**Background**

Households with hard floors, rugs and pets want floors swept and washed daily without attention. We need a robot vacuum and mop that works alone and returns to our docking station. The station exists and cannot change. The robot is a middle-priced product: cost matters, but so does cleaning up to the walls. Volume is 500,000 a year.

**Goals**

- Vacuum with at least 18 kPa of sealed suction at the fan; hold 200 ml of dust, emptied by the station or by hand.
- Mop with at least 7 N on the floor, carry 45 ml of water, and keep wet cloth clear of 8 mm carpet pile.
- Mop to within 10 mm of a wall and sweep to within 20 mm of an inside corner.
- Drive at 0.25 m/s or more, cross 18 mm thresholds, and stop at stairs.
- Typical draw 35 W at 14.4 V; longest run 2.9 h, at the quietest setting.

**Constraints**

- Pass under furniture 90 mm above the floor; pass and turn between chair legs 400 mm apart.
- Mass up to 4.2 kg.
- Survive a foot pressing with 300 N on the middle of the top.
- Indoors, 5 to 40 °C, with dust, hair and wet floors. IEC 60335-1 and 60335-2-2 apply.
- The station fits a rear wall of 174 mm radius. Heights are above the floor:
  - two charging contacts, 24 x 10 mm, centred 49 mm either side of the centreline at 64.5 mm; 20 V, 2 A;
  - a water connection on the centreline at 39 mm;
  - infrared guide beams, received 21 mm either side of the centreline at 39 mm;
  - a dust nozzle 43 degrees to the left of straight back, covering an opening 18 mm wide from 52 to 65 mm.

**Design reasoning**

### What the brief asks of the layout

The 174 mm rear radius makes the body a disc about 352 mm across. The 90 mm limit then decides the rest: every mechanism has to lie flat. At 3.7 kg (estimated) the robot weighs 36 N. The wheels share that with the mops and the caster, so grip is scarce. A foot adds 150 N per wheel.

| Choice | Taken | Alternative, and why it loses |
|---|---|---|
| Lidar | Behind a slot in the bumper; body 81 mm high | On top, its 14.6 mm head leaves a 75.4 mm body, 72.4 mm under the skin. The raised mop lift needs 74.8 mm |
| Mopping the edge | Right pad swings out 50° | Fixed in the outer place, the plate reaches 212 mm from the centre: a 424 mm turning circle between 400 mm legs |
| Roller motor | Above the roller, with a belt | Inside the roller, a 27.7 mm motor does not fit a 20 mm core |
| Battery | In front, under the main board | 120 mm further back, its 0.4 kg moves the centre of mass back 13 mm, almost onto the axle |

The front lidar cannot see behind the robot, which must turn to look there. I accept that for the height.

### Keeping the nose down and the tyres loaded

With the mops lifted, only the caster holds the nose. A cast-iron weight of about 0.3 kg brings the centre of mass from 5 to 15 mm ahead of the axle. The caster then carries 36 × 15/127 = 4.3 N instead of 1.3 N. It is dead mass, but there is room for it between lidar tray and battery.

Each wheel hangs on a gear arm 52.2 mm long that drops 30°, or 25 mm. Its spring pulls with 13 N on a 23.8 mm lever, which gives 13 × 23.8/51.7 = 6 N at the tyre, plus some of the arm's weight. The tyre carries about 7.7 N with the mops down, against 6.8 N from spring and arm, so at rest the arm stays on its stop and the body keeps its height. Driving forces the wheel down, as the arm's pivot lies ahead of it and 41.3 mm up: beyond 0.9 × 51.7/41.3 = 1.1 N of pull per tyre, the body rises. The drag of pads and brushes is still to be worked out; if it is more, the spring must be weaker.

Three spur stages give 4 × 3 × 5 = 60:1. The motor's 7 mN m becomes about 0.3 N m, or 9 N per tyre. Two tyres at 7.7 N and a friction of 0.8 grip with 12 N; with the mops lifted, or taken off the floor as a hard pull raises the body, each can grip at up to about 0.4 N m, above the rated 0.3 but within the drive's short-time 0.9. At 6,500 rpm the 68 mm wheel runs at 0.39 m/s.

For the foot load, ribs in the wheel housing land on the gear case directly over the axle. The axle tips slightly onto the motor plate's hole and bends there: 168 N × 10.7 mm / 12 mm³ = 150 MPa, under the 205 MPa or so at which annealed 304 stainless steel yields.

### Two pads that press, lift and reach out

The 129 mm plates stand 68 mm either side of the centreline. A spring of 0.38 N/mm, compressed 9.2 mm, gives 3.5 N; with the plate's weight each pad presses with about 4.1 N. At a friction of 0.6 and a mean radius of 43 mm, a pad needs 0.11 N m. A worm and a spur stage give 48:1; at about 45 % efficiency, 7 mN m × 48 × 0.45 = 0.15 N m.

An M3 lead screw lifts the pad 9 mm, which leaves the plate 0.6 mm below the deck. The spring then pushes back with 7 N; the lift motor gives about 25 N.

A spring swings the right drive out, so a knock can push it back, and a crank draws it in. The spring's moment is at most 0.14 N m, and the turning pad adds up to its drive's rated 0.15 N m. The crank's pin takes the far way round, where its leverage ratio is at most 0.30. The motor therefore needs 0.09 N m: above its rated 0.08 but within its short-time 0.2. Lifting the pad first brings this down to 0.04; merely stopped, it still drags with 4.1 × 0.6 × 0.061 = 0.15 N m, as its face lies on average 61 mm from the pivot post.

Spring and crank together pull the top of the pivot post with about 17 N, and up to 27 N while the pad turns. Alone, the post would lean more than 1 mm, so a steel stay ties it to the wheel housing.

### Sweeping into corners and moving the air

The side brush rides on a 35.5 mm arm that swings 55°. Its tips then come within 11 mm of an inside corner; folded, they stay 40 mm away. A limiter in the swing pinion slips at 0.06 N m, or 0.06 × 40/15 / 0.0355 = 4.5 N at the brush, so a chair leg folds the arm in.

The roller housing floats 2 mm down and 5 mm up. A bellows joins its 56 × 11 mm throat to the bin. Air passes a flap, the bin, a pleated filter and the fan, and leaves through ten slots of about the throat's area. The station draws dust through a second flap, a duct and a rubber door.

### Making half a million a year

| Pieces | Material | Process | What it asks of the shape |
|---|---|---|---|
| Chassis, bottom cover | PC-ABS V0 | Injection moulding | Towers and rooms along one pull |
| Other covers, housings, ducts, bin, tank | ABS | Injection moulding | Draft; 3.5° where mould halves shut on each other |
| Bumper | PC-ABS | Injection moulding | Slides for windows and arms |
| Gear cases, caster fork | PA6-GF30 | Injection moulding | Even walls, parallel bores |
| Most gears | Acetal, PA6 | Injection moulding | Cored hubs |
| Motor pinions, worms | Brass | Turned; pinions hobbed | Plain bores |
| Tyres, side brush | TPE | Overmoulding | Grooves or fins as keys |
| Roller vanes, bellows | EPDM | Rubber moulding | Shapes that flex off the core |
| Flaps, seals | EPDM, foam | Die cutting | Flat outlines |
| Nose weight | Cast iron | Sand casting | Flat underside |
| Contacts, stay, heat spreader | Brass, steel, aluminium | Stamping | Constant thickness |
| Axles, caster stem, fork guides | Stainless steel | Cold heading | Plain shanks |

Motors, fan, pump, lidar, camera, sensors, bearings, belt and the 14.4 V, 5.2 Ah pack are bought.

### Leads, assembly and service

Sockets line the main board's edges. The swinging mop's leads cross above its pivot, where they move least. Silicone tubes join port, tank, pump and a nozzle over each pad.

Wheel, roller, brush and mop drives are built on benches. The brush drive enters the chassis from below, the others from above. Fan, ducts, tank and rear panel follow, then lidar, camera and board, top cover, bumper, battery and bottom cover. The user removes bin, filter, mops, roller guard and roller by hand. With the side brush unscrewed, six screws in the bottom cover give access to the battery.

### Check against the brief

One change asked for below, a cliff sensor in the tail, is not yet in the model that follows; it holds up the release.

| Target | Verdict |
|---|---|
| Height 90 mm | Met: 81 mm |
| Turn between legs 400 mm apart | Met with the right pad drawn in: 360 mm over the pads' fringes; the side brush bends |
| 4.2 kg | Estimated 3.7 kg; to be weighed |
| 18 kPa | Met by the fan's 21 kPa rating |
| 200 ml dust | Met: about 285 ml gross, 240 ml after filter, finger wells and suction chute |
| Emptying by station or hand | Both provided; station emptying to be tested |
| 45 ml water | Met: 55 ml |
| 7 N on the floor | Met at rest: 8.2 N; under way, only if the pull stays too small to raise the body, which is to be worked out |
| Clear 8 mm pile | 9 mm lift, less about 0.6 mm at the right pad's far edge for play on its pivot; thin, to be tested with wet pads |
| 10 mm from a wall | Plate stops 4 mm inside the robot's side; met if steering stays within 6 mm of the wall, to be tested |
| 20 mm from a corner | Met at the right front, with the bumper on both walls: 11 mm |
| 0.25 m/s | Met: 0.39 m/s at rated motor speed |
| 18 mm threshold | Bumper edge clears it by 2.6 mm, but the underside behind it slopes down to 11 mm and must ride up. On a square edge, wheels of 34 mm radius need a friction of 30/16 = 1.9, against 0.8, unless their tread blocks hook onto it; how deep these must be is to be worked out, then tested |
| Stop at stairs | Missed in reverse: five cliff sensors, none across the tail, so reversing must be short; to be tested. Backing into the station needs more: a sixth sensor in the middle of the tail. To be worked out are a new place for the chassis's moulding gate, keels that make room yet still lift the sensor over thresholds, and a way for its lead under the water port |
| 35 W, 2.9 h | 75 Wh gives 2.1 h at 35 W; 2.9 h needs 26 W. Neither draw is shown yet: the loads at each setting are to be added up, and the sums to be tested |
| 300 N foot | Axle calculated; whole robot to be tested |
| Station fit | Met on position: rear wall 173.6 mm in radius, contacts 49.25 mm out at 64.5 mm, port and receivers at 39 mm, dust door at 43.1°; docking to be tested |
| Safety standards, 5 to 40 °C | To be tested. The bottom cover closes the battery bay from below; plain ABS could feed a cell fire there, so the cover is moulded in the chassis's PC-ABS V0, which costs more |
| Middle price | Not costed; parts, tools and assembly must be priced before release |

Full suction is for short use: the fan's 55 W alone would empty the pack in 1.4 h. Only the right pad swings out, so the robot must keep walls on its right.

design.py (build123d, millimetres) builds the pieces and their assembly, and ends with product, the parts list, where each made piece names the folder of its shop programs. Its other words: bodies: what moves as one, the first standing still; joins: how the copies of a body hold; joints: a tree, each at 0 in the pose drawn; stops: copies that meet at the end of a range; couples: gears, screws, belts and cables; followers: pushed along until they touch; rolls: how it runs on the floor; springs: their two ends; cables: drawn only; order: each copy with the way it comes from, and how far; show: about six seconds of the product at work; along: threaded on before the wire is fixed; bends: pressed aside as the other moves; limbs: a latch, tab or flap that bends as part of its piece; yearly: how many are made in a year; spec: the ratings, loads, sizes and flows of such a product; drives: what moves each axis. Part 1 of 5:

FILE: design.py
"""Robot vacuum and mop, 352 mm, with its lidar behind the bumper. z is up, +y is forward, the wheel axle lies over the origin."""
import functools
import math

from build123d import *


def polar(radius, angle, about=(0, 0)):
    return about[0] + radius * math.cos(math.radians(angle)), about[1] + radius * math.sin(math.radians(angle))


def heading(a, b):
    return math.degrees(math.atan2(b[1] - a[1], b[0] - a[0]))


def both_sides(*points):
    return [(side * x, y) for x, y in points for side in (1, -1)]


# Moulding and screws
DRAFT, PIN_DRAFT, BOSS_DRAFT = 0.6, 0.8, 1.2
SHUT_OFF = 3.5  # lean of the edges along which the halves of a mould shut on each other
SKIN = 3  # wall of the outer covers
WALL, HEAVY_WALL = 1.8, 2.4  # walls of the inner housings
RIB = 1.6
PILOT, CLEAR = 2.3, 3.3  # holes for the 2.9 tapping screw
SMALL_PILOT, SMALL_CLEAR = 1.75, 2.5  # holes for the 2.2 tapping screw
WASHER_T = 0.8  # ISO 7093 M3

# Body
BODY_R = 173.6
HEIGHT = 81
CROWN, CROWN_R = 80.6, 5400  # the top is a shallow dome
BROW_R = 152  # front edge of the top cover, inside the bumper
NOTCH = [(176, -8.4), (150, 6.8)]  # the rear wall turns in behind the bumper's end
LEDGE_Z, LEDGE_R = 73, 162
WALL_END_R = 160.6  # foot of the rear wall's leaning ends, behind the bumper
BELLY_Z, BELLY_R, CHINE_Z, CHINE_R = 11, 149, 20, 168  # flat underside, and the cone up to the rim
DECK_UNDER, DECK, DECK_R = 21.6, 24, 168.5  # chassis floor
GATE_FLAT = -169.4  # keeps the vestige of its gate off the rear panel
TOWERS, TOWER_TOP = both_sides((78, 74), (160, -20), (24, -151)), 66  # screw towers for the top cover
BELLY_SCREWS, BELLY_SEAT = both_sides((90, 70), (61, 133), (138, -29)), 16.5
BELLY_WALL = 2.8
LANE_Z, LANE_R = DECK_UNDER - 2.4, 164.4  # floor of the lanes for the bumper's arms; it ends in a land 0.9 thick
TOP_RIBS = [((-104, -102), (40, -102)), ((-78, -125), (78, -125)), *(((x, -84), (x, -150)) for x in (-24, 24)), *(((x, 47), (x, 124)) for x in (-78, -48, 48, 78)),
            ((-118, 54), (118, 54))]
DECK_RIBS = [((-70, 79), (-146, 79)), ((-83, 91), (-139, 91)), ((-110, 79), (-110, 124)), ((-122, 79), (-122, 112)), ((-35, 104), (-35, 144)), ((33, 104), (33, 144)),
             ((-52, 112), (-12, 112)), ((12, 112), (72, 112)), ((-134, -42), (-134, -75)), ((-20, -151), (20, -151))]
BELLY_RIBS = [((-74, y), (x, y)) for x, y in ((-140, 58), (-128, 82), (-112, 104))] + [((x, 50), (x, y)) for x, y in ((-104, 110), (-122, 88))] + [
    ((x, 103), (x, 134)) for x in (-50, -34, 32)] + [((0, -19), (0, -50))]
END_WALL = (155, 157.2, -3, 13)  # it shuts the gap behind the bumper's end
LUG_TOP = 34  # screw lugs of the inner housings
LID_X, LID_FRONT, LID_REAR, LID_CORNER = 113.6, 45, -71, 30
TRAY_Z = 74.6  # floor of the recess under the lid
GRIP_X, GRIP_REAR = 111, -82  # finger recess
MAGNETS, MAGNET_Z = both_sides(*((98, (LID_FRONT + LID_REAR) / 2 + y) for y in (28, -28))), 75  # they meet with the lid either way round
BUTTON_AT, BUTTON_ARM, BUTTON_W, MIC_R = (0, 99.3), 39.3, 11.2, 30
BUTTON_ARMS, BUTTON_SEAT, BUTTON_TRAVEL, KEY_HEIGHT, KEY_TRAVEL = (30, 150, 270), 76, 1.1, 5, 1.3
BUTTON_STOPS, BUTTON_ROCK = [polar(8, a, BUTTON_AT) for a in BUTTON_ARMS], 2.6  # pegs that end its stroke; how far an arm's tip may dip
DOOR, DOOR_T, DOOR_WAY, DOOR_SUNK = (-12.5, 12.5, 31, 70), 1, 226.9, 1.5  # the station sucks the bin empty through this door
DOOR_WINDOW, DOOR_ROOT, DOOR_LAND = (-130.8, -118.4, 52, 65), 66, 2.1  # the window is seen along x; the duct's gasket lies on a flat land behind the door
VENT_Y, VENT_Z, VENT_PITCH, VENTS = (-114, -85), 31.5, 4.3, 10
GRILLE_Y, GRILLE_Z, GRILLE_PITCH = (-44, -31), 41, 3.4
PANEL_X, PANEL_TOP, PANEL_FEET = 64, 74.3, both_sides((48, -157))
PORT_Z, PORT_Y, PORT_BORE = 39, -164, 1.5
CONTACT_X, CONTACT_Z, CONTACT_H, CONTACT_T = (37, 61.5), 64.5, 10.5, 0.5
CONTACT_SCREW, CONTACT_LAND, CONTACT_TAG = (31.5, -161.5), 4, 8  # the lead is soldered into a hole so far inboard of the screw
RECEIVERS, RECEIVER_D, RECEIVER_SEAT = both_sides((21, PORT_Z)), 6, -160.2  # the infrared eyes that steer it backward into the station

# Bumper
BUMPER_AT, BUMPER_R, BUMPER_Z, LIP_R, LIP_Z = (0, 2), 174.6, 20.6, 176, 26.3
BAND_R, BAND_Z = 156, 79.7
BUMPER_END = [(180, 13), (173.4, 5), (170.6, 5), (150, 11)]
BUMPER_TRAVEL, BUMPER_SIDE = 4, 3
BAND_PADS = [polar(160.2, a) for a in (12, 62, 118, 168)]  # the band slides on these
SLOT_Z, SLOT_RIGHT, SLOT_LEFT = (39.5, 58.5), 100, 77  # lidar slot: x of its right end, y of its left end
CAMERA_X, CAMERA_TOP, VISOR_Z = 72, 76.4, 70.6
SIDE_WINDOW_Y = (14, 73.5)
ARM_POSTS, ARM_POST = both_sides((74, 139)), (2.3, 4, 2.2)  # the bumper's slotted arms run on two screwed sleeves: bore, outside, length
END_TABS = (164.2, 173, 6, 19)  # they reach under the deck, and carry the robot when it is lifted by the bumper's ends
BUMPER_SPRING_X, BUMPER_SPRING_Y, BUMPER_SPRING_Z = 35, (145, 167), 32
BARRIERS, BARRIER_W, BARRIER_GAP, BARRIER_H = both_sides((70.2, 146)), 12.4, 8, 10

# Wheels. The gear arm has x toward its pivot and z outward, from the wheel's outer face.
WHEEL_R, WHEEL_W, WHEEL_X, RIM_R = 34, 21, 128, 28
TREAD_BLOCKS, TYRE_WINDOWS = 16, 40
WHEEL_STAGES = [(0.5, 12, 48), (0.6, 15, 45), (0.8, 12, 60)]  # module, pinion, wheel; the last has inner teeth
SECOND_PIN = WHEEL_STAGES[2][0] * (WHEEL_STAGES[2][2] - WHEEL_STAGES[2][1]) / 2
FIRST_PIN = SECOND_PIN + WHEEL_STAGES[1][0] * sum(WHEEL_STAGES[1][1:]) / 2
ARM_L = FIRST_PIN + WHEEL_STAGES[0][0] * sum(WHEEL_STAGES[0][1:]) / 2
ARM_TILT, ARM_DROP = 8, 30
ARM_PIVOT = polar(ARM_L, ARM_TILT, (0, WHEEL_R))  # y, z
ARM_SPLIT, ARM_OUT = 2.5, 14.8
SHROUD_R, LABYRINTH, AXLE_FLOOR = 27.4, (25.2, 26.3, 1.3), 13.4  # the motor plate shuts the inner teeth in; its lip's radii, and the depth of the wheel's rebate
ARM_RESTS = (-4, 1, 6)  # y of the ribs that the gear case lands on, over the axle
ARM_SCREWS = [(ARM_L + 9.8, 0), (-9, 10), (-9, -10)]
HORN_L, HORN_LEAN, STOP_L, STOP_R = 24, 8, 22, 2.5
HORN = polar(HORN_L, 90 - HORN_LEAN, ARM_PIVOT)
STOP_HOME, STOP_DROPPED = (polar(-STOP_L, a, ARM_PIVOT) for a in (ARM_TILT, ARM_TILT + ARM_DROP))
HOUSING_X, HOUSING_Y, HOUSING_TOP = (103.5, 148), (-38, 71), 59.3
HOUSING_LUGS = [(152.2, -10), (99.3, -14), (99.3, 71.5)]
WHEEL_SPRING_X, WHEEL_SPRING_Y, WHEEL_SPRING_POST = 137.5, -24, 2.3  # the last: from the spring's end to the middle of its post
HORN_DROPPED = polar(HORN_L, 90 - HORN_LEAN + ARM_DROP, ARM_PIVOT)
SWITCH_TIP, SWITCH_TRAVEL, SWITCH_PRESS, SWITCH_Z = 4, 2.4, 1.6, 64  # the horn presses the plunger in over the last 4 degrees of the drop
DROP_SWITCH = (123.3, HORN_DROPPED[0] - 2 + SWITCH_PRESS - SWITCH_TIP)
SWITCH_SCREW, SWITCH_PEG = ((DROP_SWITCH[0] + dx, DROP_SWITCH[1] - 3.5) for dx in (-3.25, 3.25))

# Caster
CASTER_AT, CASTER_R, CASTER_TRAIL, CASTER_WHEEL_R, CASTER_WELL_R = (0, 137), 23.5, 10, 11, 25.5
CASTER_TOP, CASTER_BOSS, STEM_FLOOR = 29, 35.2, 23.9
# A cast-iron counterweight keeps the caster down when the mops are lifted: it brings the centre of mass from 5 to 15 ahead of the axle.
WEIGHT_Z, WEIGHT_REAR, WEIGHT_SCREWS = (CASTER_TOP + 2.2, 36.7, 58), 105.5, [(-22, 109.5), (64, 111)]
CASTER_PIN, CASTER_THROAT = (3, 26), 2.56  # the roller's pin snaps into two slots, and is prised out to clear hair
FINGER_X, FINGER_T, FINGER_Z, FINGER_SLIT = 12.7, 1, (8.6, 19), 1  # the front lip of each slot is a springy finger: its outer face, thickness, tip and root

# Roller
ROLLER_Y, ROLLER_R, ROLLER_X, CORE_R = 33, 20, (-80.5, 82), 10
TWIST = 50  # of each half of a V
BAY_X, BAY_Y = 96.5, (-17.5, 62.4)
TUNNEL_X, TUNNEL_R, TUNNEL_Z = (-83, 91), 23.6, 9
FLOAT_AT, FLOAT, FLOAT_STOP = (-4, 29), (-3, 8), (13.6, 27.13)  # y, z of the pivot; its range; y, z of the stop pin
FLOAT_REST = polar(math.dist(FLOAT_AT, FLOAT_STOP), heading(FLOAT_AT, FLOAT_STOP) + FLOAT[0], FLOAT_AT)[1] - 2
SHELF_Z = 31.6
BELT_PITCH, BELT_TEETH, BELT_APART, BELT_WAY = 1.5, (16, 56), 39.34, 127  # centres for an S1.5M belt of 90 teeth
BELT_TAKE_UP = 0.8  # the motor slides so far each way in its slots, to tension the belt
ROLLER_MOTOR = polar(BELT_APART, BELT_WAY, (ROLLER_Y, ROLLER_R))
BELT_SCREWS = [polar(11.3, BELT_WAY + turn, polar(26.5, BELT_WAY, (ROLLER_Y, ROLLER_R))) for turn in (90, -90)]
THROAT_X, THROAT_Z, THROAT_Y = 28, (29, 40), -2
GUARD_Z, GUARD_FRONT = 4, 59.7
LATCH_X, LATCH_W, LATCH_Z = 47, 11.4, {1: 20, -1: 27}  # heights of the ledges for the guard's front hooks and its rear finger latches

# Side brush. Its arm has x from the pivot to the brush.
BRUSH_AT, BRUSH_R, BRUSH_WAY, BRUSH_SWING, BRUSH_TURN = (118, 93), 63, -40, 55, 12
BRUSH_MODULE, BRUSH_PINION, BRUSH_WHEEL = 0.5, 11, 36
MOTOR_PINION = WHEEL_STAGES[0][1]
BRUSH_PINS = [BRUSH_MODULE * (MOTOR_PINION + BRUSH_WHEEL + k * (BRUSH_PINION + BRUSH_WHEEL)) / 2 for k in range(3)]
BRUSH_PIVOT = polar(-BRUSH_PINS[2], BRUSH_WAY, BRUSH_AT)
BRUSH_Z, BRUSH_SPLIT, BRUSH_TOP, HOOD_Z = 21, 28, 35, 35.4
BRUSH_LEVELS = (29.1, 25.9, 22.7)
BRUSH_SCREWS = [(21, -15.4), (14, 15.8)]
HUB_AF, HUB_TOP, HUB_SEAT, HUB_UNDER = 4.2, 17.2, 14.1, 13.2  # the brush's hard hub, screwed onto a hexagon
BRUSH_STOP = polar(14.3, BRUSH_WAY - 87, BRUSH_AT)  # the folded arm finds its zero against this post
SECTOR_MODULE, SECTOR_TEETH, SWING_TEETH, SWING_WAY = 0.8, 40, 15, 250
SWING_AT = polar(SECTOR_MODULE * (SECTOR_TEETH + SWING_TEETH) / 2, SWING_WAY, BRUSH_PIVOT)
SWING_SCREWS = [polar(r, SWING_WAY + 90, SWING_AT) for r in (4.5, -4.5)]

# Mops. Their gear case has its origin on the spindle and y toward its pivot post.
MOP_AT, PLATE_R, PLATE_TOP, PAD_TOP, MOP_LIFT = (68, -90), 64.5, 12, 8.6, 9
SPINDLE_AF, SPINDLE_Z, SPINDLE_SHOULDER = 12, 6.2, 33
MOP_ARM, MOP_TURN, MOP_SWING, LEFT_MOP_TURN = 48.6, -40.4, 50, 80
LEFT_MOP_AT = (-MOP_AT[0], MOP_AT[1])
MOP_POSTS = [polar(MOP_ARM, 90 + MOP_TURN, MOP_AT), polar(MOP_ARM, 90 + LEFT_MOP_TURN, LEFT_MOP_AT)]
MOP_MODULE, WORM_D, WORM_WHEEL, MOP_PINION, MOP_WHEEL = 0.8, 8, 24, 18, 36
WORM_PIN = polar(MOP_MODULE * (MOP_PINION + MOP_WHEEL) / 2, 103)
WORM_Y, WORM_L, MOP_MOTOR_X = WORM_PIN[1] + (MOP_MODULE * WORM_WHEEL + WORM_D) / 2, 12, 8
MOP_FLOOR, WORM_WHEEL_Z, MOP_SPLIT, MOP_ROOF, MOP_BOSS = 24.4, 32, 39.9, 49.7, 60.5
MOP_SCREWS = [(16, 14.5), (-19.3, 12.3), (32, 53.2)]
MOP_SINK = 1.5  # the fork goes on so far once the pad has landed, and leaves the spring to press it on the floor
LIFT_AT, LIFT_FACE, FORK_TOP = (-23.5, 0), 57.6, 62.6
GUIDE_AT, GUIDE_BORE, GUIDE_FLOOR, GUIDE_TOP = (-16.8, -13.4), 3.1, 31.6, 64.6  # the fork's bush is as long as the nut stands from the spindle
NUT_Z, LEAD_SCREW_L = 60, 14
LEVER_SCREW, LEVER_WAY, LEVER_TOP, LEVER_PLAY = (-9.2, 46), 91, 63, 0.4
CRANK_APART, CRANK_FACE, CRANK_TURN = 17.5, 56, 180 + MOP_SWING  # the pin takes the far way round, from dead centre to dead centre
CRANK_AT = polar(CRANK_APART, LEVER_WAY + MOP_SWING / 2, MOP_POSTS[0])
CRANK_R = CRANK_APART * math.sin(math.radians(MOP_SWING / 2))
CAP_Z, CAP_SCREWS = 46, [(-10.4, -3), (-6.8, 11.4)]  # the cap over the swing motor, from that motor's axis
LEVER_HOOK = polar(16, -65, MOP_POSTS[0])
SWING_SPRING_Z, SWING_SPRING_WAY = 62.6, heading(LEVER_HOOK, TOWERS[2])
SWING_PEG = polar(-9.5, SWING_SPRING_WAY, TOWERS[2])  # the spring's fixed hook goes over this peg, on a web of the screw tower
STAY_Z, STAY_T, STAY_EDGE = LEVER_TOP + LEVER_PLAY, 0.8, 5.8  # a steel stay ties the top of the swinging drive's post to the wheel housing
STAY_PEG, STAY_SPAN = (120, -32), 14  # a peg locates it between its two screws
STAY_SCREWS = [(STAY_PEG[0] + side * STAY_SPAN / 2, STAY_PEG[1]) for side in (-1, 1)]
STAY_TURN = heading(MOP_POSTS[0], STAY_SCREWS[1]) - 90
MOP_ROOM_R = 69.5
NOZZLES = [(62, -115), (-90, -108)]

# Air and water
BIN_CORNERS = [(72, -13), (-72, -13), (-72, -38), (-44, -66), (44, -66), (72, -38)]
BIN_TOP, BIN_WALL, BIN_CORNER_R, WELL_TOP = 73.5, 2.1, 6, 72.3
COVER_Z, SEAL_T, SEAL_INSETS = BIN_TOP + 1, 1.5, (0.1, BIN_WALL + 0.1)  # the cover squeezes its foam seal by a third
CATCH_X, CATCH_Y, CATCH_Z, CATCH_W = 72.8, -26, 63.5, 10  # the lugs on the bin's ends, under which the cover's two latches snap
FILTER_X, FILTER_Z, FILTER_T, FILTER_FRAME = 35, (29, 66), 9, 4
DUST_AT, OUTLET_WAY, DUST_WAY = (-62.5, -47.5), 225, 235  # the bin's outlet, the way its wall faces, and the way of the duct to the door
OUTLET_WINDOW, OUTLET_FLAP, OUTLET_FLAP_T, OUTLET_ROOT = (-52.1, -41.6, 53.8, 65.4), (-9, 9, 52.4, 69.4), 0.8, 66
DUST_HALF, DUST_Z, DUST_ARCH, DUST_WALL, DUST_LUG = 12.5, (49.6, 72.3), 56.2, 2, (-53, -66.5)
DUST_GASKET_T, DUST_SQUEEZED = 3, 2.2
FLAP, FLAP_T, FLAP_ROOT, FLAP_OPEN = (-31, 31, 27.2, 45.5), 0.5, 41.5, 70
FAN_RING, FAN_SQUEEZED = (13, 21.4, 3), 2.1  # inner and outer radius, thickness; its thickness as fitted
FAN_AT, FAN_R, FAN_Z, FAN_TOP = (0, -108), 32, DECK + FAN_SQUEEZED, 56
TUBE_D, NIPPLE_R, NIPPLE_BORE = 4, 1.7, 1.8  # for silicone tube 2.5 x 4
FAN_LEAD = (-116, 34)  # y, z
FAN_COVER_Y, FAN_COVER_X, DUCT_TOP = -68.9, 39, 72
FAN_LUGS, DUCT_LUGS = both_sides((42.2, -101)), [(-49, -119), (-58.5, -153.6)]
OUTLET_Y, DUCT_X = (-141, -125), -41
TANK_TOP, TANK_LUG, TANK_X, TANK_NIPPLES = 72, (37.6, -133), 42, [(-143, 29), (-143, 67)]
OVERFLOW_AT, OVERFLOW_Z, PROBE_AT, PROBE_D = (75, -134), 69, (50, -134), 7.5
PUMP_AT, PUMP_LUG, PUMP_TOP = (-86, -24), (-98, -29), 56
PUMP_NIPPLES, PUMP_REACH = [(6, z) for z in (44, 38, 32)], 11  # x from its axis, z; they point rearward

# Battery, boards and sensors
BATTERY, BATTERY_Y, BATTERY_ROOF = (135, 38, 38), 82.7, 53.3
BATTERY_LEAD = (87, 30)  # y, z
BOARD_X, BOARD_Y, BOARD_Z, BOARD_T = 70, (30, 124), 61.5, 1.6
BOARD_SCREWS = both_sides((50, 69), (50, 97))
PLUGS = {  # side-entry sockets on the main board: the way the mouth faces, and its place along that edge
    "dock": (270, -54), "left mop": (270, -42), "left lift": (270, -31), "pump": (270, -20), "roller": (270, -5), "fan": (270, 14),
    "right mop": (270, 28), "right lift": (270, 39), "mop swing": (270, 50.8), "rear sensors": (0, 43.5),
    "left wheel": (180, 62), "battery": (180, BATTERY_LEAD[0]), "left sensors": (180, 106), "right wheel": (0, 62), "side brush": (0, 109),
    "speaker": (90, -62), "lidar": (90, -52.5), "button": (90, -40), "camera": (90, 10), "right sensors": (90, 45), "brush swing": (90, 62.7)}
KEY_PLUG, COMPUTER_AT, ANTENNA = (-13, 119.8), (10, 99), (-52, -22, 130, 138)
SPREADER, SPREADER_T, SPREADER_HOLE = (-56, 56, 42, 103.5), 2, 4.9
THERMAL_PAD, FOAM_PAD, PAD_T = (-44, 44, 44, 102), (-45, 45, 68, 98), 2
SPREADER_Z = BOARD_Z - 0.9 * PAD_T - SPREADER_T
KEY_BOARD_Z, KEY_BOARD_T, KEY_SCREWS = 70.2, 1.2, [polar(15, a, BUTTON_AT) for a in (90, 210, 330)]
LIDAR_AT, LIDAR_Z, TRAY_UNDER = (-74, 124), 30, SLOT_Z[0] - 2
LIDAR_EARS = [polar(23, a, LIDAR_AT) for a in (-10, 170, 250)]
SENSOR_WALL = [(-148, 76), (-101, 99), (-86, 106.8), (-54, 106.8), (60, 135), (90, 140)]  # back of the lidar's slot
TRAY_SCREWS, HOOD_SCREWS = [(-122, 101), (-35, 124), (40, 141.5)], [(-112, 89.6), (-40, 107.6), (48, 128.2)]
CAMERA_SCREWS = both_sides((20, 145))
CLIFF_R, CLIFF_ANGLES, CLIFF_SIZE, CLIFF_TOP = 160.7, (13, 73, 107, 166, 199), (8, 28), 29.2
CARPET_AT, CARPET_R, CARPET_TOP = (48, 129), 8, 32.2
WALL_SENSOR_Y, WALL_SENSOR_Z, WALL_SENSOR_EAR, WALL_SENSOR_PEG = (16, 65), (41.4, 56.8), (163.5, 10), (155, 58)
SPEAKER_AT, SPEAKER_LUG = (-160, -39), (-144.5, -46)


# Sketches

def disc(radius, *places):
    with BuildSketch() as sketch:
        with Locations(*(places or [(0, 0)])):
            Circle(radius)
    return sketch.sketch


def rect(x0, x1, y0, y1, corner=0):
    with BuildSketch() as sketch:
        with Locations(((x0 + x1) / 2, (y0 + y1) / 2)):
            if corner:
                RectangleRounded(abs(x1 - x0), abs(y1 - y0), corner)
            else:
                Rectangle(abs(x1 - x0), abs(y1 - y0))
    return sketch.sketch


def poly(points, corner=0):
    area = sum(a[0] * b[1] - a[1] * b[0] for a, b in zip(points, [*points[1:], points[0]]))
    with BuildSketch() as sketch:
        Polygon(*(points if area > 0 else points[::-1]), align=None)
        if corner:
            fillet(sketch.vertices(), corner)
    return sketch.sketch


def hexagon(across_flats):
    return poly([polar(across_flats / math.sqrt(3), 60 * k) for k in range(6)])


def link(a, ra, b, rb):
    """Two circles and the tangents between them."""
    way, open_by = heading(a, b), math.degrees(math.acos((ra - rb) / math.dist(a, b)))
    with BuildSketch() as sketch:
        with BuildLine():
            ThreePointArc(polar(ra, way + open_by, a), polar(-ra, way, a), polar(ra, way - open_by, a))
            Line(polar(ra, way - open_by, a), polar(rb, way - open_by, b))
            ThreePointArc(polar(rb, way - open_by, b), polar(rb, way, b), polar(rb, way + open_by, b))
            Line(polar(rb, way + open_by, b), polar(ra, way + open_by, a))
        make_face()
    return sketch.sketch


def ribs(lines, width=RIB):
    return merged(*(poly([polar(side * width / 2, heading(a, b) + 90, end) for side, end in ((1, a), (-1, a), (-1, b), (1, b))]) for a, b in lines))


def wedge(start, end, about=(0, 0), reach=400):
    return poly([about, *(polar(reach, start + (end - start) * k / 4, about) for k in range(5))])


def merged(*sketches):
    return sketches[0] + [face for sketch in sketches[1:] for face in sketch.faces()] if len(sketches) > 1 else sketches[0]


def mirrored(sketch):
    """A sketch and its twin on the robot's other side."""
    return sketch + [-face for face in (Rot(0, 180, 0) * sketch).faces()]


def grown(sketch, by):
    return Sketch([Face(face.outer_wire().offset_2d(by, Kind.INTERSECTION)) for face in sketch.faces()]) if by else sketch


def rounded(sketch, radius, *corners):
    """The sketch with the corners nearest to these points rounded."""
    face = sketch.face()
    return Sketch([face.fillet_2d(radius, [face.vertices().sort_by_distance((*corner, 0))[0] for corner in corners])])


@functools.cache
def gear(module, teeth, thinned=0.04, tip=1.0, root=1.25):
    """Involute teeth of 20 degrees, the first on +x."""
    pitch = module * teeth / 2
    base, outside, inside = pitch * math.cos(math.radians(20)), pitch + tip * module, pitch - root * module
    involute = lambda r: math.tan(math.acos(base / r)) - math.acos(base / r)
    half = lambda r: math.degrees((math.pi * module / 2 - thinned) / (2 * pitch) + involute(pitch) - involute(max(r, base)))
    foot = base if base > inside + 0.05 else inside
    edges = []
    for k in range(teeth):
        at = lambda r, side, k=k: polar(r, 360 * k / teeth + side * half(r))
        for side in (-1, 1):
            edges.append(Edge.make_three_point_arc(at(foot, side), at((foot + outside) / 2, side), at(outside, side)))
            if foot > inside:
                edges.append(Edge.make_line(at(inside, side), at(foot, side)))
        edges += [Edge.make_line(at(outside, -1), at(outside, 1)), Edge.make_line(at(inside, 1), at(inside, -1, k + 1))]
    return Sketch([Face(Wire(edges))])


def meshed(turn, teeth, other_teeth, way):
    """How a gear stands whose mate is turned so far and sees it in the direction way."""
    return way + 180 + 180 / other_teeth - (turn - way) * teeth / other_teeth


# Features. A sketch lies at the first height, and its draft narrows it toward the second.

def prisms(sketch, start, end, angle=None, plane=Plane.XY):
    angle = (DRAFT if abs(end - start) > 3 else 0) if angle is None else angle
    way = plane.z_dir * math.copysign(1, end - start)
    solids = []
    for face in sketch.faces():
        solid = Solid.extrude(plane.offset(start) * Face(face.wrapped), way * abs(end - start))
        if angle:
            sides = [f for f in solid.faces() if abs(f.normal_at().dot(way)) < 1e-6]
            solid = solid.draft(sides, Plane(plane.offset(start).origin, z_dir=way), angle)
        solids.append(solid)
    return solids


def drafted(sketch, start, end, angle=None, plane=Plane.XY):
    return Part(prisms(sketch, start, end, angle, plane))


def blended(sketch, start, end, radius, angle=None, plane=Plane.XY):
    """Drafted, and rounded along the edges of its far end."""
    return Part([solid.fillet(radius, solid.faces().sort_by(Axis(plane.origin, plane.z_dir))[-1 if end > start else 0].edges())
                 for solid in prisms(sketch, start, end, angle, plane)])


def eased(room, radius, mouth):
    """A room with its edges rounded, but for those round its mouth, which faces this way."""
    solid = room.solid()
    rim = solid.faces().sort_by(Axis((0, 0, 0), mouth))[-1].edges()
    return solid.fillet(radius, [edge for edge in solid.edges() if edge not in rim])


def feet(outline, floor, radius, way=1):
    """Fillets round the foot of what stands on this outline, or hangs from it. They run out just under the skin of wall and floor."""
    level = floor - way * 0.03
    plate = Solid.make_box(400, 400, 1).translate((-200, -200, level - 0.5 - way / 2))
    fillets = []
    for stub in prisms(outline, level, level + way * (radius + 0.1), 2):
        body = (plate + stub).solid()
        roots = [edge for edge in body.edges() if abs(edge.center().Z - level) < 1e-6 and edge not in plate.edges()]
        fillets += body.fillet(radius, roots).split(Plane.XY.offset(floor), Keep.TOP if way > 0 else Keep.BOTTOM).solids()
    return fillets


def pad(sketch, start, end, angle=None, plane=Plane.XY):
    add(prisms(sketch, start, end, angle, plane))


def pocket(sketch, start, end, angle=None, plane=Plane.XY):
    add(prisms(sketch, start, end, angle, plane), mode=Mode.SUBTRACT)


def trim(sketch, start, end, angle=None, plane=Plane.XY):
    add(prisms(sketch, start, end, angle, plane), mode=Mode.INTERSECT)


def holes(diameter, places, start, end, plane=Plane.XY):
    pocket(disc(diameter / 2, *places), start, end, 0, plane)


def pilots(diameter, places, mouth, floor, plane=Plane.XY):
    """Cored holes for tapping screws: the diameter holds half way down."""
    pocket(disc(diameter / 2 + abs(floor - mouth) / 2 * math.tan(math.radians(PIN_DRAFT)), *places), mouth, floor, PIN_DRAFT, plane)


def turned(profile, about=(0, 0)):
    """A solid of revolution about z, from points (radius, height); three points in a list are an arc."""
    with BuildPart() as solid:
        with BuildSketch(Plane.XZ):
            with BuildLine():
                runs = [step if isinstance(step, list) else [step] for step in profile]
                for run, following in zip(runs, [*runs[1:], runs[0]]):
                    if len(run) == 3:
                        ThreePointArc(*run)
                    if math.dist(run[-1], following[0]) > 1e-6:
                        Line(run[-1], following[0])
            make_face()
        revolve()
    return solid.part.translate((*about, 0))


def lug_bosses(places):
    """Hollow screw lugs that sit over bosses of the chassis."""
    pocket(disc(3.2, *places), DECK, LUG_TOP - 2)
    holes(CLEAR, places, LUG_TOP - 2, LUG_TOP)


def lifted(height, about=(0, 0), turn=0):
    return Pos(*about, height) * Rot(0, 0, turn)


def inverted(height, about=(0, 0), turn=0):
    return lifted(height, about, turn) * Rot(180, 0, 0)


def between(start, end):
    return Location(Plane(start, z_dir=Vector(end) - Vector(start)))


def on_wall(at, way, height, lean):
    """On a wall that faces this way and leans with its draft: x runs along it, y is the height, z points out of it."""
    return Location(Plane((*at, height), x_dir=(*polar(1, way + 90), 0), z_dir=(*polar(1, way), 0))) * Rot(lean, 0, 0) * Pos(0, -height, 0)


def flap_seat(frame, flap):
    """The recess for a flap in a slanted wall. Its front edge slopes, so that a slide draws out of it along x."""
    x0, x1, low, high = flap
    return frame * drafted(poly([(x0 - 0.2, 0), (x1 + 0.2, 0), (x1 + 0.2, 2), (x0 - 2.4, 2)]), 0.2 - low, -0.2 - high, 0, Plane.XZ)


DOOR_FRAME = on_wall(polar(BODY_R - DOOR_SUNK, DOOR_WAY), DOOR_WAY, DECK_UNDER, -DRAFT)
OUTLET_WALL = on_wall(DUST_AT, OUTLET_WAY, BIN_TOP, DRAFT)
OUTLET_FRAME = OUTLET_WALL * Pos(0, 0, -OUTLET_FLAP_T - 0.1)
DUST_ENDS = [OUTLET_WALL * Pos(0, 0, DUST_SQUEEZED), DOOR_FRAME * Pos(0, 0, -DOOR_LAND - DUST_SQUEEZED)]
DUST_FRAME = lifted(0, DUST_AT, DUST_WAY)
FILTER_SEAT = on_wall((0, BIN_CORNERS[3][1] + BIN_WALL), 270, BIN_TOP, DRAFT)


# Covers

@functools.cache
def under_dome(depth):
    ball = Pos(0, 0, CROWN - depth - CROWN_R) * Rot(0, 90, 0) * Solid.make_sphere(CROWN_R)
    return drafted(disc(180), 0, HEIGHT + 1, 0) & ball


@functools.cache
def top_outline():
    behind = poly([(200, -200), (200, NOTCH[0][1]), *NOTCH, *[(-x, y) for x, y in NOTCH[::-1]], (-200, NOTCH[0][1]), (-200, -200)])
    outline = merged(disc(BODY_R) & behind, disc(BROW_R + 0.6))
    return rounded(rounded(outline, 6, *both_sides((173, -7))), 12, *both_sides((152, 5)))


def lid_outline(grow=0):
    return rect(-LID_X - grow, LID_X + grow, LID_REAR - grow, LID_FRONT + grow, LID_CORNER + grow)


def bin_outline(grow=0):
    return grown(poly(BIN_CORNERS, BIN_CORNER_R), grow)


def button_outline(grow=0):
    half = BUTTON_W / 2 + grow
    arms = merged(*(link(BUTTON_AT, half - 0.01, polar(BUTTON_ARM - BUTTON_W / 2, a, BUTTON_AT), half) for a in BUTTON_ARMS))
    return rounded(arms, 13 - grow, *(polar(half / math.sin(math.radians(60)), a + 60, BUTTON_AT) for a in BUTTON_ARMS))


def catch_room():
    """For the latches of the bin's cover."""
    return mirrored(rect(CATCH_X - 3, CATCH_X + 3.2, CATCH_Y - CATCH_W / 2 - 2.2, CATCH_Y + CATCH_W / 2 + 2.2))


def vent_slots():
    """Exhaust vents and speaker grille in the left wall, seen along x."""
    vents = [rect(*VENT_Y, VENT_Z + k * VENT_PITCH - 1.1, VENT_Z + k * VENT_PITCH + 1.1) for k in range(VENTS)]
    grille = [rect(*GRILLE_Y, GRILLE_Z + k * GRILLE_PITCH - 0.7, GRILLE_Z + k * GRILLE_PITCH + 0.7) for k in range(4)]
    return merged(*vents, *grille)


def top_body():
    return drafted(top_outline(), DECK_UNDER, HEIGHT + 1) & under_dome(0)


def ledge_outline():
    return (disc(LEDGE_R) - disc(BROW_R - 1)) & rect(-200, 200, 9, 200)


def under_brow():
    """The cover is open in front, between the ends of its rear wall."""
    return drafted(disc(WALL_END_R) & rect(-200, 200, -12, 200), DECK_UNDER, LEDGE_Z, SHUT_OFF)


def make_top_cover():
    with BuildPart() as cover:
        add(top_body())
        add(eased(drafted(grown(top_outline(), -SKIN), DECK_UNDER, HEIGHT) & under_dome(SKIN), SKIN / 2, (0, 0, -1)), mode=Mode.SUBTRACT)
        add(under_brow(), mode=Mode.SUBTRACT)
        pad(ledge_outline(), LEDGE_Z, LEDGE_Z + WALL)  # floor of the groove, under the bumper's band
        pad(disc(1.6, *BAND_PADS), LEDGE_Z + WALL, BAND_Z - SKIN - 0.2)
        pocket(rect(-PANEL_X - 0.2, PANEL_X + 0.2, -180, -150), DECK_UNDER, PANEL_TOP + 0.2, 0)
        add(DOOR_FRAME * drafted(rect(-DUST_HALF - 0.6, DUST_HALF + 0.6, DUST_Z[0] - 1, 76.5), -DOOR_LAND, -0.2, 0))
        pocket(vent_slots(), -180, -120, 0, Plane.YZ)
        pocket(rect(*DOOR_WINDOW, 1), -180, -100, 0, Plane.YZ)
        add(flap_seat(DOOR_FRAME, DOOR), mode=Mode.SUBTRACT)
        # recess for the lid, with the finger recess along its rear edge
        backing = [drafted(lid_outline(2.6), HEIGHT, TRAY_Z - 2), drafted(rect(-GRIP_X - 3, GRIP_X + 3, GRIP_REAR - 3, 0, 31), HEIGHT, TRAY_Z - 2, 40),
                   drafted(disc(3.2, *TOWERS), HEIGHT, TOWER_TOP), drafted(disc(2.5, *KEY_SCREWS), HEIGHT, KEY_BOARD_Z + KEY_BOARD_T),
                   drafted(button_outline(2.4), HEIGHT, BUTTON_SEAT), drafted(disc(4.6, *MAGNETS), TRAY_Z, MAGNET_Z - 3.4, 0),
                   drafted(ribs(TOP_RIBS), HEIGHT, TRAY_Z)]
        for solid in backing:
            add(solid & under_dome(1))
        add(blended(lid_outline(0.5), HEIGHT, TRAY_Z, 1), mode=Mode.SUBTRACT)
        pocket(rect(-GRIP_X, GRIP_X, GRIP_REAR, -3, 28), HEIGHT, TRAY_Z, 40)
        pocket(merged(bin_outline(0.8), catch_room()), TRAY_Z, TRAY_Z - 2)
        pad(disc(4.6, *MAGNETS), TRAY_Z, MAGNET_Z)
        holes(6.15, MAGNETS, MAGNET_Z, MAGNET_Z - 2)
        pocket(button_outline(0.45), BUTTON_SEAT, HEIGHT)
        pilots(PILOT, TOWERS, TOWER_TOP, TOWER_TOP + 9.5)
        pilots(SMALL_PILOT, KEY_SCREWS, KEY_BOARD_Z, KEY_BOARD_Z + 7.4)
    return cover.part


def make_dust_door():
    """Glued along its top edge; the station's suction lifts it."""
    with BuildPart() as door:
        pad(rect(*DOOR, 1), 0, DOOR_T)
    return door.part


def make_bin_lid():
    with BuildPart() as lid:
        add(drafted(lid_outline(), MAGNET_Z + 0.6, HEIGHT) & under_dome(0))
        add(drafted(lid_outline(-2), MAGNET_Z + 0.6, HEIGHT) & under_dome(SKIN), mode=Mode.SUBTRACT)
        add(drafted(disc(4.6, *MAGNETS), HEIGHT, MAGNET_Z) & under_dome(1))
        holes(6.15, MAGNETS, MAGNET_Z, MAGNET_Z + 2)
    return lid.part


def make_button():
    mics = [polar(MIC_R, a, BUTTON_AT) for a in BUTTON_ARMS]
    board_top = KEY_BOARD_Z + KEY_BOARD_T
    with BuildPart() as button:
        add(drafted(button_outline(), BUTTON_SEAT, HEIGHT) & under_dome(-0.1))
        pad(button_outline(1.8), BUTTON_SEAT - 1.2, BUTTON_SEAT)
        pocket(button_outline(-1.5), BUTTON_SEAT - 1.2, BUTTON_SEAT + 1.4, BOSS_DRAFT)
        pad(disc(1.2, BUTTON_AT), BUTTON_SEAT + 1.4, board_top + KEY_HEIGHT)  # stem over the switch
        pad(disc(4.5, *mics), BUTTON_SEAT + 1.6, board_top + BUTTON_ROCK, BOSS_DRAFT)  # sound tubes
        pad(disc(1.2, *BUTTON_STOPS), BUTTON_SEAT + 1.4, board_top + BUTTON_TRAVEL, BOSS_DRAFT)
        pocket(disc(3.3, *mics), board_top, BUTTON_SEAT + 1.4, BOSS_DRAFT)
        holes(1.5, mics, BUTTON_SEAT, HEIGHT)
    return button.part


def contact_face():
    """The two ends of a charging contact's face, just inside the rear wall."""
    return [(x, -math.sqrt((BODY_R - 0.9) ** 2 - x ** 2)) for x in CONTACT_X]


def contact_land(along=-CONTACT_LAND):
    """A point on the back of the contact's face, measured from its free end; by default the edge of the land that carries that end."""
    inner, outer = contact_face()
    way = heading(inner, outer)
    return polar(along, way, polar(CONTACT_T, way + 90, outer))


def port_pockets(grow=0):
    return mirrored(rect(11 - grow, 35 + grow, PORT_Z - 7 - grow, PORT_Z + 7 + grow, 3.6 + grow))


def make_rear_panel():
    """Drawn rearward, along -y: on Plane.XZ a height is a distance behind the axle."""
    screws = both_sides((CONTACT_SCREW[0], CONTACT_Z))
    with BuildPart() as panel:
        pad(disc(BODY_R), DECK_UNDER, PANEL_TOP)
        pocket(disc(BODY_R - SKIN), DECK_UNDER, PANEL_TOP)
        trim(rect(-PANEL_X, PANEL_X, -180, -140), DECK_UNDER, PANEL_TOP, 0)
        inside = drafted(disc(BODY_R - 1), DECK_UNDER, PANEL_TOP)
        add(drafted(port_pockets(2.4), 174, -PORT_Y - 1.8, 14, Plane.XZ) & inside)
        add(drafted(disc(8.6, (0, PORT_Z)), 174, -PORT_Y - 1.8, 1, Plane.XZ) & inside)
        add(drafted(disc(2.6, *screws), 174, -CONTACT_SCREW[1], BOSS_DRAFT, Plane.XZ) & inside)
        add(drafted(mirrored(rect(PANEL_FEET[0][0] - 5, PANEL_FEET[0][0] + 5, LUG_TOP - 2.48, LUG_TOP + 0.9)), 174, -PANEL_FEET[0][1] - 3.5, plane=Plane.XZ) & inside)
        pocket(port_pockets(), 174, -PORT_Y, 14, Plane.XZ)  # they shade the dock receivers
        pad(disc(RECEIVER_D / 2 + 1.6, *RECEIVERS), -PORT_Y - 1.8, -RECEIVER_SEAT, plane=Plane.XZ)
        holes(RECEIVER_D - 0.06, RECEIVERS, -RECEIVER_SEAT, -PORT_Y, Plane.XZ)
        surrounds = mirrored(rect(CONTACT_X[0] - 3.4, CONTACT_X[1] + 0.9, CONTACT_Z - 8.5, CONTACT_Z + 8, 1))
        add(drafted(surrounds, 150, 174, 0, Plane.XZ) - drafted(disc(BODY_R - 0.7), DECK_UNDER, PANEL_TOP), mode=Mode.SUBTRACT)
        pocket(disc(6.8, (0, PORT_Z)), 174, -PORT_Y, 1, Plane.XZ)  # water port
        spouts = [(3.4, 7 - PORT_Y), (NIPPLE_R + 0.15, -7 - PORT_Y)]
        for radius, end in spouts:
            pad(disc(radius, (0, PORT_Z)), -PORT_Y, end, BOSS_DRAFT, Plane.XZ)
        for _, end in spouts:
            pocket(disc(PORT_BORE / 2, (0, PORT_Z)), end, -PORT_Y, PIN_DRAFT, Plane.XZ)
        windows = mirrored(rect(CONTACT_X[0] - 2.6, CONTACT_X[1] + 0.3, CONTACT_Z - CONTACT_H / 2 - 0.2, CONTACT_Z + CONTACT_H / 2 + 0.2))
        lands = mirrored(poly([contact_land(), contact_land(1), (contact_land(1)[0], -149), (contact_land()[0], -149)]))
        add(drafted(windows, 150, 174, 0, Plane.XZ) - drafted(lands, 0, HEIGHT, 0), mode=Mode.SUBTRACT)
        pilots(SMALL_PILOT, screws, -CONTACT_SCREW[1], -CONTACT_SCREW[1] + 6.8, Plane.XZ)
        holes(CLEAR, PANEL_FEET, LUG_TOP - 3, LUG_TOP + 1)
        holes(6, PANEL_FEET, LUG_TOP + 0.3, LUG_TOP + 1)
    return panel.part


def contact_line():
    """Corners of the contact's outer skin: flange, web and face."""
    inner, outer = contact_face()
    way = heading(inner, outer)
    flange_y = CONTACT_SCREW[1]
    knee = polar((flange_y - inner[1]) / math.cos(math.radians(way)), way + 90, inner)
    return [(CONTACT_SCREW[0] - CONTACT_TAG - 2.5, flange_y), knee, inner, outer]


def make_charging_contact():
    """Origin in the screw hole, on the face that lies on the panel."""
    start, knee, inner, outer = contact_line()
    way = heading(inner, outer)
    back_knee = (knee[0] + CONTACT_T * math.tan(math.radians(90 - way) / 2), knee[1] + CONTACT_T)
    back_inner = polar(CONTACT_T * math.sqrt(2), way + 45, inner)
    strip = poly([start, knee, inner, outer, polar(CONTACT_T, way + 90, outer), back_inner, back_knee, (start[0], start[1] + CONTACT_T)])
    strip = rounded(rounded(strip, CONTACT_T, knee, back_inner), 2 * CONTACT_T, back_knee, inner)
    with BuildPart() as contact:
        pad(Pos(-CONTACT_SCREW[0], -CONTACT_SCREW[1]) * strip, -CONTACT_H / 2, CONTACT_H / 2, 0)
        holes(SMALL_CLEAR, [(0, 0)], -1, 1, Plane.XZ)
        holes(1.5, [(-CONTACT_TAG, 0)], -1, 1, Plane.XZ)
    return contact.part

def bumper_half():
    return poly([(200, 200), (200, BUMPER_END[0][1]), *BUMPER_END, *[(-x, y) for x, y in BUMPER_END[::-1]], (-200, BUMPER_END[0][1]), (-200, 200)])


def brush_notch(grow=0):
    """The notch in the bumper's lower edge, from which the side brush swings out."""
    outline = poly([(-47.5 - grow * 1.2, 16), (45.5 + grow * 1.2, 16), (31.5 + grow * 0.6, 36 + grow), (-33.5 - grow * 0.6, 36 + grow)], 2)
    return drafted(outline, 160, 185, 0, Plane((0, 0, 0), x_dir=(*polar(1, 134), 0), z_dir=(*polar(1, 44), 0)))


def front_windows():
    slot = merged(rect(-120, SLOT_RIGHT, *SLOT_Z, 1), rect(-CAMERA_X, CAMERA_X, SLOT_Z[0] + 5, CAMERA_TOP, 1))
    return drafted(slot - mirrored(rect(CAMERA_X, CAMERA_X + 2, *SLOT_Z)), -118, -200, 0, Plane.XZ)


def visor():
    """The lip that slopes inward over the camera."""
    inside = BUMPER_R - SKIN - (CAMERA_TOP - BUMPER_Z) * math.tan(math.radians(DRAFT))
    ring = turned([(inside - 2, CAMERA_TOP), (inside + 2.6, CAMERA_TOP), (inside + 1.3, VISOR_Z), (inside - 2, VISOR_Z)], BUMPER_AT)
    return ring & drafted(rect(1 - CAMERA_X, CAMERA_X - 1, 100, 200), 0, HEIGHT, 0)


def left_window():
    return drafted(rect(SLOT_LEFT, 135, *SLOT_Z, 1), -118, -200, 0, Plane.YZ)


def side_window():
    return drafted(rect(*SIDE_WINDOW_Y, *SLOT_Z, 2), 150, 200, 0, Plane.YZ)


def bumper_body():
    with BuildPart() as body:
        pad(disc(BUMPER_R, BUMPER_AT), BUMPER_Z, HEIGHT)
        add(turned([(0, BUMPER_Z), (BUMPER_R - 0.3, BUMPER_Z), (LIP_R, BUMPER_Z + 2), (LIP_R - 0.1, LIP_Z), (0, LIP_Z)], BUMPER_AT))
        add(brush_notch(3.2) & drafted(disc(LIP_R - 0.1, BUMPER_AT), LIP_Z, HEIGHT))
    return body.part


def make_bumper():
    inside = drafted(disc(BUMPER_R - 1, BUMPER_AT), 0, HEIGHT, 0.3)
    with BuildPart() as bumper:
        add(bumper_body())
        pocket(disc(BUMPER_R - 3, BUMPER_AT), HEIGHT, BAND_Z, 30)  # the rim stands proud of the band
        pocket(disc(BAND_R, BUMPER_AT), HEIGHT, BAND_Z - SKIN, 0)
        trim(rounded(bumper_half() - disc(BAND_R - 0.01, BUMPER_AT), 6, *both_sides((156, 9))), 0, HEIGHT, 0)
        for opening in (brush_notch(), front_windows(), left_window(), side_window()):
            add(opening, mode=Mode.SUBTRACT)
        add(visor())
        add(blended(disc(BUMPER_R - SKIN, BUMPER_AT), BUMPER_Z, BAND_Z - SKIN, SKIN / 2), mode=Mode.SUBTRACT)
        # arms with V windows, which turn a push from the side into a stroke; spring seats; the vanes of the light barriers
        x, y = ARM_POSTS[0]
        field = Wire.make_polygon([(x, y + 0.15), (x + BUMPER_SIDE, y + BUMPER_TRAVEL + 0.2), (x - BUMPER_SIDE, y + BUMPER_TRAVEL + 0.2)])
        arm = merged(rect(x - BUMPER_SIDE - 4.6, x + BUMPER_SIDE + 4.6, y + BUMPER_TRAVEL, 170), Sketch([Face(field.offset_2d(4.5))])) - Face(field.offset_2d(2.15))
        add(drafted(mirrored(merged(arm, rect(*END_TABS, 1))), DECK_UNDER - 2.2, DECK_UNDER - 0.2) & inside)
        seats = both_sides((BUMPER_SPRING_X, BUMPER_SPRING_Z))
        add(drafted(disc(3.2, *seats), -175, -BUMPER_SPRING_Y[1], plane=Plane.XZ) & inside)
        pad(disc(2.13, *seats), -BUMPER_SPRING_Y[1], -BUMPER_SPRING_Y[1] + 2, plane=Plane.XZ)  # the spring's end coils grip this peg
        x, y = BARRIERS[0]
        add(drafted(mirrored(rect(x - 0.8, x + 0.8, 28.5, 34)), -165, -y - BUMPER_TRAVEL / 2, plane=Plane.XZ) & inside)
    return bumper.part


def mop_rooms(grow=0):
    """The room that the two pads sweep, the right one as it swings out."""
    swung = [polar(MOP_ARM, 270 + MOP_TURN + MOP_SWING * k / 2, MOP_POSTS[0]) for k in range(3)]
    r = MOP_ROOM_R + grow
    return merged(disc(r, LEFT_MOP_AT, swung[0]), disc(r, swung[2]), rect(-110, 200, -200, -52 + grow),
                  poly([(-110, -52), polar(200, 212 - grow / 3), (-200, -200), (-110, -200)]))


def belly_body(inset=0, lean=2):
    """The underside, or with an inset the room inside the bottom cover; lean is that of the wall round the mops."""
    slope = (CHINE_Z - BELLY_Z) / (CHINE_R - BELLY_R)
    floor = BELLY_Z + inset
    with BuildPart() as body:
        add(turned([(0, floor), (BELLY_R - inset * 0.22, floor), (CHINE_R - inset, CHINE_Z + inset * (1 - slope)), (CHINE_R - inset, DECK_UNDER), (0, DECK_UNDER)]))
        dish = [(15, 18.4 + inset), (32, 16.4 + inset), (48 + inset, 10.4 + inset)]
        add(turned([(0, 0), (48 + inset, 0), dish[::-1], (0, 18.4 + inset)], BRUSH_AT), mode=Mode.SUBTRACT)
        pocket(mop_rooms(inset + 0.4), BELLY_Z, DECK_UNDER, lean)
    return body.part


def arm_lanes():
    """Room for the bumper's arms and end tabs under the deck."""
    x, y = ARM_POSTS[0]
    half = 2 * BUMPER_SIDE + 5.1
    return mirrored(merged(rect(x - half, x + half, y - 9.5, 175), rect(END_TABS[0] - BUMPER_SIDE - 0.4, 175, END_TABS[2] - BUMPER_TRAVEL - 0.4, END_TABS[3] + 0.6)))


def cliff_outlines(grow):
    depth, length = CLIFF_SIZE
    window = rect(CLIFF_R - depth / 2 - grow, CLIFF_R + depth / 2 + grow, -length / 2 - grow, length / 2 + grow, 2 + grow)
    return merged(*(Rot(0, 0, a) * window for a in CLIFF_ANGLES))


def wheel_openings(front):
    return mirrored(merged(rect(HOUSING_X[0] + WALL, WHEEL_X + 3.6, -36, 46, 3), rect(WHEEL_X - 6, HOUSING_X[1] - WALL, -21.5, front, 3)))


def make_bottom_cover():
    outside = belly_body(1)
    with BuildPart() as cover:
        add(belly_body())
        add(belly_body(BELLY_WALL), mode=Mode.SUBTRACT)
        collars = [drafted(disc(5, *BELLY_SCREWS), BELLY_Z, BELLY_SEAT + WALL), drafted(disc(CASTER_WELL_R + 2.2, CASTER_AT), BELLY_Z, DECK_UNDER),
                   drafted(disc(CARPET_R + 2.2, CARPET_AT), BELLY_Z, DECK_UNDER), drafted(disc(4.2, BRUSH_PIVOT), BELLY_Z, BRUSH_Z - 0.1),
                   drafted(disc(6.5, *ARM_POSTS), BELLY_Z, LANE_Z), drafted(rect(-BAY_X - 1.8, BAY_X + 1.8, BAY_Y[0] - 1.8, BAY_Y[1] + 1.2, 3), BELLY_Z, DECK_UNDER),
                   drafted(merged(rect(-70.2, 70.2, BATTERY_Y + 19.4, BATTERY_Y + 21), mirrored(rect(68, 69.6, BATTERY_Y - 12, BATTERY_Y + 12))), BELLY_Z, 18),
                   drafted(ribs(BELLY_RIBS), BELLY_Z, DECK_UNDER - 1)]
        for solid in collars:
            add(solid & outside)
        pocket(rect(-BAY_X, BAY_X, *BAY_Y, 2), BELLY_Z, DECK_UNDER)
        pocket(merged(wheel_openings(49), rect(-114, -110, -39, -35)), BELLY_Z, DECK_UNDER, 0)  # behind the left wheel, the wall ends in a land
        pocket(merged(disc(CASTER_WELL_R + 0.5, CASTER_AT), disc(CARPET_R + 0.5, CARPET_AT)), BELLY_Z, DECK_UNDER)
        pocket(cliff_outlines(0.3), BELLY_Z, DECK_UNDER, 0)
        pocket(disc(3.3, *BELLY_SCREWS), BELLY_Z, BELLY_SEAT)
        holes(CLEAR, BELLY_SCREWS, BELLY_SEAT, DECK_UNDER)
        holes(6.3, BELLY_SCREWS, BELLY_SEAT + WALL, DECK_UNDER)
        holes(5.2, [BRUSH_PIVOT], BRUSH_Z, BRUSH_Z - 3.4)
        pocket(rect(-56, 56, 66, 104, 3), BELLY_Z, BELLY_Z + 0.3)  # recess for the rating label
        # the rim is open for the side brush and for the bumper's arms
        swung = polar(BRUSH_PINS[2], BRUSH_WAY + BRUSH_SWING, BRUSH_PIVOT)
        pocket(merged(link(BRUSH_AT, 12, polar(8, -20, swung), 19), poly([(104, 110), (88, 137), (88, 170), (140, 140), (112, 112)])), BELLY_Z, DECK_UNDER, 0)
        pocket(arm_lanes(), LANE_Z, DECK_UNDER, -SHUT_OFF)
        pocket(arm_lanes() - disc(LANE_R), LANE_Z, BELLY_Z, 0)
        holes(5.2, ARM_POSTS, LANE_Z, LANE_Z - 1.9)
        pocket(brush_room() - disc(4.2, BRUSH_PIVOT), BRUSH_Z - 0.3, DECK_UNDER)
    return cover.part


# Chassis

def brush_room(grow=0):
    return grown(poly([(73, 85.5), (99, 85.5), (110, 77), (175, 77), (175, 175), (86, 175), (86, 146), (73, 128)]), grow)


def post_radius(height):
    """The mop drives' pivot posts taper with their draft."""
    return 3.5 - (height - DECK) * math.tan(math.radians(DRAFT))


def deck_outline():
    rear = grown(top_outline(), -SKIN - 0.3) & rect(-200, 200, GATE_FLAT, -2)
    nose = disc(BUMPER_R - SKIN - 0.04, (0, BUMPER_AT[1] - BUMPER_TRAVEL)) & rect(-26, 26, 150, 200)  # the bumper lands on it, and not on its posts
    return merged(rear, disc(DECK_R) & rect(-200, 200, 3, 200), disc(157.5), nose)


def battery_bay(grow=0):
    return rect(-BATTERY[0] / 2 - 1 - grow, BATTERY[0] / 2 + 1 + grow, BATTERY_Y - BATTERY[1] / 2 - 0.6 - grow, BATTERY_Y + BATTERY[1] / 2 + 0.6 + grow, 1.4 + grow)


def hood_outline():
    return merged(brush_room(2), rect(69.6, 72, 83.5, 103)) & disc(DECK_R)


def brush_mouth():
    """The hood is open at the rim, where the ends of its walls flare and lean."""
    right, front = (150.4, 75.6), (84.3, 145.9)
    flare = poly([polar(-12, -20, right), polar(20, -20, right), (175, 175), polar(20, 80, front), polar(-12, 80, front)])
    return drafted(flare & (disc(DECK_R + 2) - disc(DECK_R - 6)), DECK_UNDER, HOOD_Z, SHUT_OFF)


def brush_hood():
    """The roof over the side brush's arm, with the arm's bearing and the seat of its swing motor."""
    with BuildPart() as hood:
        pad(hood_outline(), DECK, HOOD_Z + 2)
        add(blended(brush_room(), DECK, HOOD_Z, 1), mode=Mode.SUBTRACT)
        pad(disc(15.9, BRUSH_PIVOT), HOOD_Z, 47)
        add(feet(disc(15.9, BRUSH_PIVOT), HOOD_Z + 2, WALL / 2))
        pocket(disc(14.1, BRUSH_PIVOT), HOOD_Z, 47)
        pad(disc(2.08, BRUSH_STOP), HOOD_Z, BRUSH_SPLIT)
        holes(4.4, [SWING_AT], HOOD_Z, HOOD_Z + 2)
        holes(1.9, SWING_SCREWS, HOOD_Z, HOOD_Z + 2)
        holes(3.4, SWING_SCREWS, HOOD_Z, HOOD_Z + 0.6)
    return hood.part


def battery_chute(reach):
    """Way for the battery's plug, which comes down with the pack and is pulled from below."""
    return rect(-reach, -66, BATTERY_LEAD[0] - 6.5, BATTERY_LEAD[0] + 6.5)


def battery_notch():
    return drafted(battery_chute(71), DECK, BATTERY_LEAD[1] + 6, 3)


def battery_box():
    """Open from below; the main board stands on its roof."""
    with BuildPart() as box:
        add(blended(battery_bay(2), DECK, BATTERY_ROOF + 2, 3))
        add([blended(battery_bay(), DECK, BATTERY_ROOF, 1), battery_notch()], mode=Mode.SUBTRACT)
        pad(disc(3.4, *BOARD_SCREWS), BATTERY_ROOF + 2, SPREADER_Z)
        pad(disc(2.3, *BOARD_SCREWS), SPREADER_Z, BOARD_Z)
        pilots(SMALL_PILOT, BOARD_SCREWS, BOARD_Z, BOARD_Z - 6.5)
    return box.part


def caster_well():
    with BuildPart() as well:
        add(blended(disc(CASTER_WELL_R + 2, CASTER_AT), DECK, WEIGHT_Z[0], 3))
        add(blended(disc(CASTER_WELL_R, CASTER_AT), DECK, CASTER_TOP, 1), mode=Mode.SUBTRACT)
        pad(disc(6.5, CASTER_AT), CASTER_TOP, CASTER_BOSS)
        holes(8.92, [CASTER_AT], CASTER_BOSS - 5, CASTER_BOSS)  # for a sintered bush
        holes(5.4, [CASTER_AT], CASTER_TOP, CASTER_BOSS)
    return well.part


def well_outline():
    return bin_outline(2.5) - bin_outline(-0.25)


def well_gaps():
    return merged(rect(-THROAT_X - 6, THROAT_X + 6, -16, -8), rect(-FAN_COVER_X - 1, FAN_COVER_X + 1, -71, -64))


def bin_well():
    """With notches for the bellows, the two gaskets and the latches of the bin's cover."""
    with BuildPart() as well:
        pad(well_outline(), DECK, WELL_TOP, 0.55)  # the bin tapers too: 0.25 of play
        pocket(well_gaps(), WELL_TOP, DECK)
        pocket(lifted(0, DUST_AT, OUTLET_WAY) * rect(-2, 4, -DUST_HALF - 0.8, DUST_HALF + 1.3), WELL_TOP, DUST_Z[0] - 0.4)
        pocket(catch_room(), WELL_TOP, CATCH_Z - 5.5)
        pad(ribs([(DUST_LUG, polar(-5.4, OUTLET_WAY, DUST_LUG))], 2.4), DECK, DUST_Z[0] - 0.4)
    return well.part


def saddles():
    """Lower halves of the bearings of the wheel arms and the roller housing, and their lower stops."""
    y, z = ARM_PIVOT
    with BuildPart() as seats:
        for x0, x1, radius in ((HOUSING_X[0] - 0.6, HOUSING_X[0] + WALL, 14.1), (HOUSING_X[1] - WALL, HOUSING_X[1] + 0.6, 3.6)):
            pad(mirrored(rect(x0, x1, y - radius + 0.2, y + radius - 0.2)), DECK, z - radius / 2)
            for side in (1, -1):
                holes(2 * radius, [ARM_PIVOT], side * (x0 - 1), side * (x1 + 1), Plane.YZ)
        pad(mirrored(rect(HOUSING_X[1] - WALL, HOUSING_X[1] + 0.6, STOP_DROPPED[0] - 2.5, STOP_DROPPED[0] + 2.5)), DECK, STOP_DROPPED[1] - STOP_R)
        pad(mirrored(rect(93.5, 97, FLOAT_AT[0] - 4.6, FLOAT_AT[0] + 4.6)), DECK, SHELF_Z)
        pocket(merged(disc(2.6, FLOAT_AT), rect(FLOAT_AT[0] - 2.6, FLOAT_AT[0] + 2.6, FLOAT_AT[1], 35)), -98, 98, 0, Plane.YZ)
        pad(rect(93.5, 98, FLOAT_STOP[0] - 3, FLOAT_STOP[0] + 3), DECK, FLOAT_REST)
    return seats.part


def cap_ears():
    return merged(*(link(ear, 2.5, (ear[0] * 0.6, ear[1] * 0.6), 1.6) for ear in CAP_SCREWS))


def cap_screws():
    return [(CRANK_AT[0] + x, CRANK_AT[1] + y) for x, y in CAP_SCREWS]


def mop_collar():
    return (disc(19.7, LEFT_MOP_AT) - disc(17.9, LEFT_MOP_AT)) & wedge(LEFT_MOP_TURN - 110, LEFT_MOP_TURN + 15, LEFT_MOP_AT)
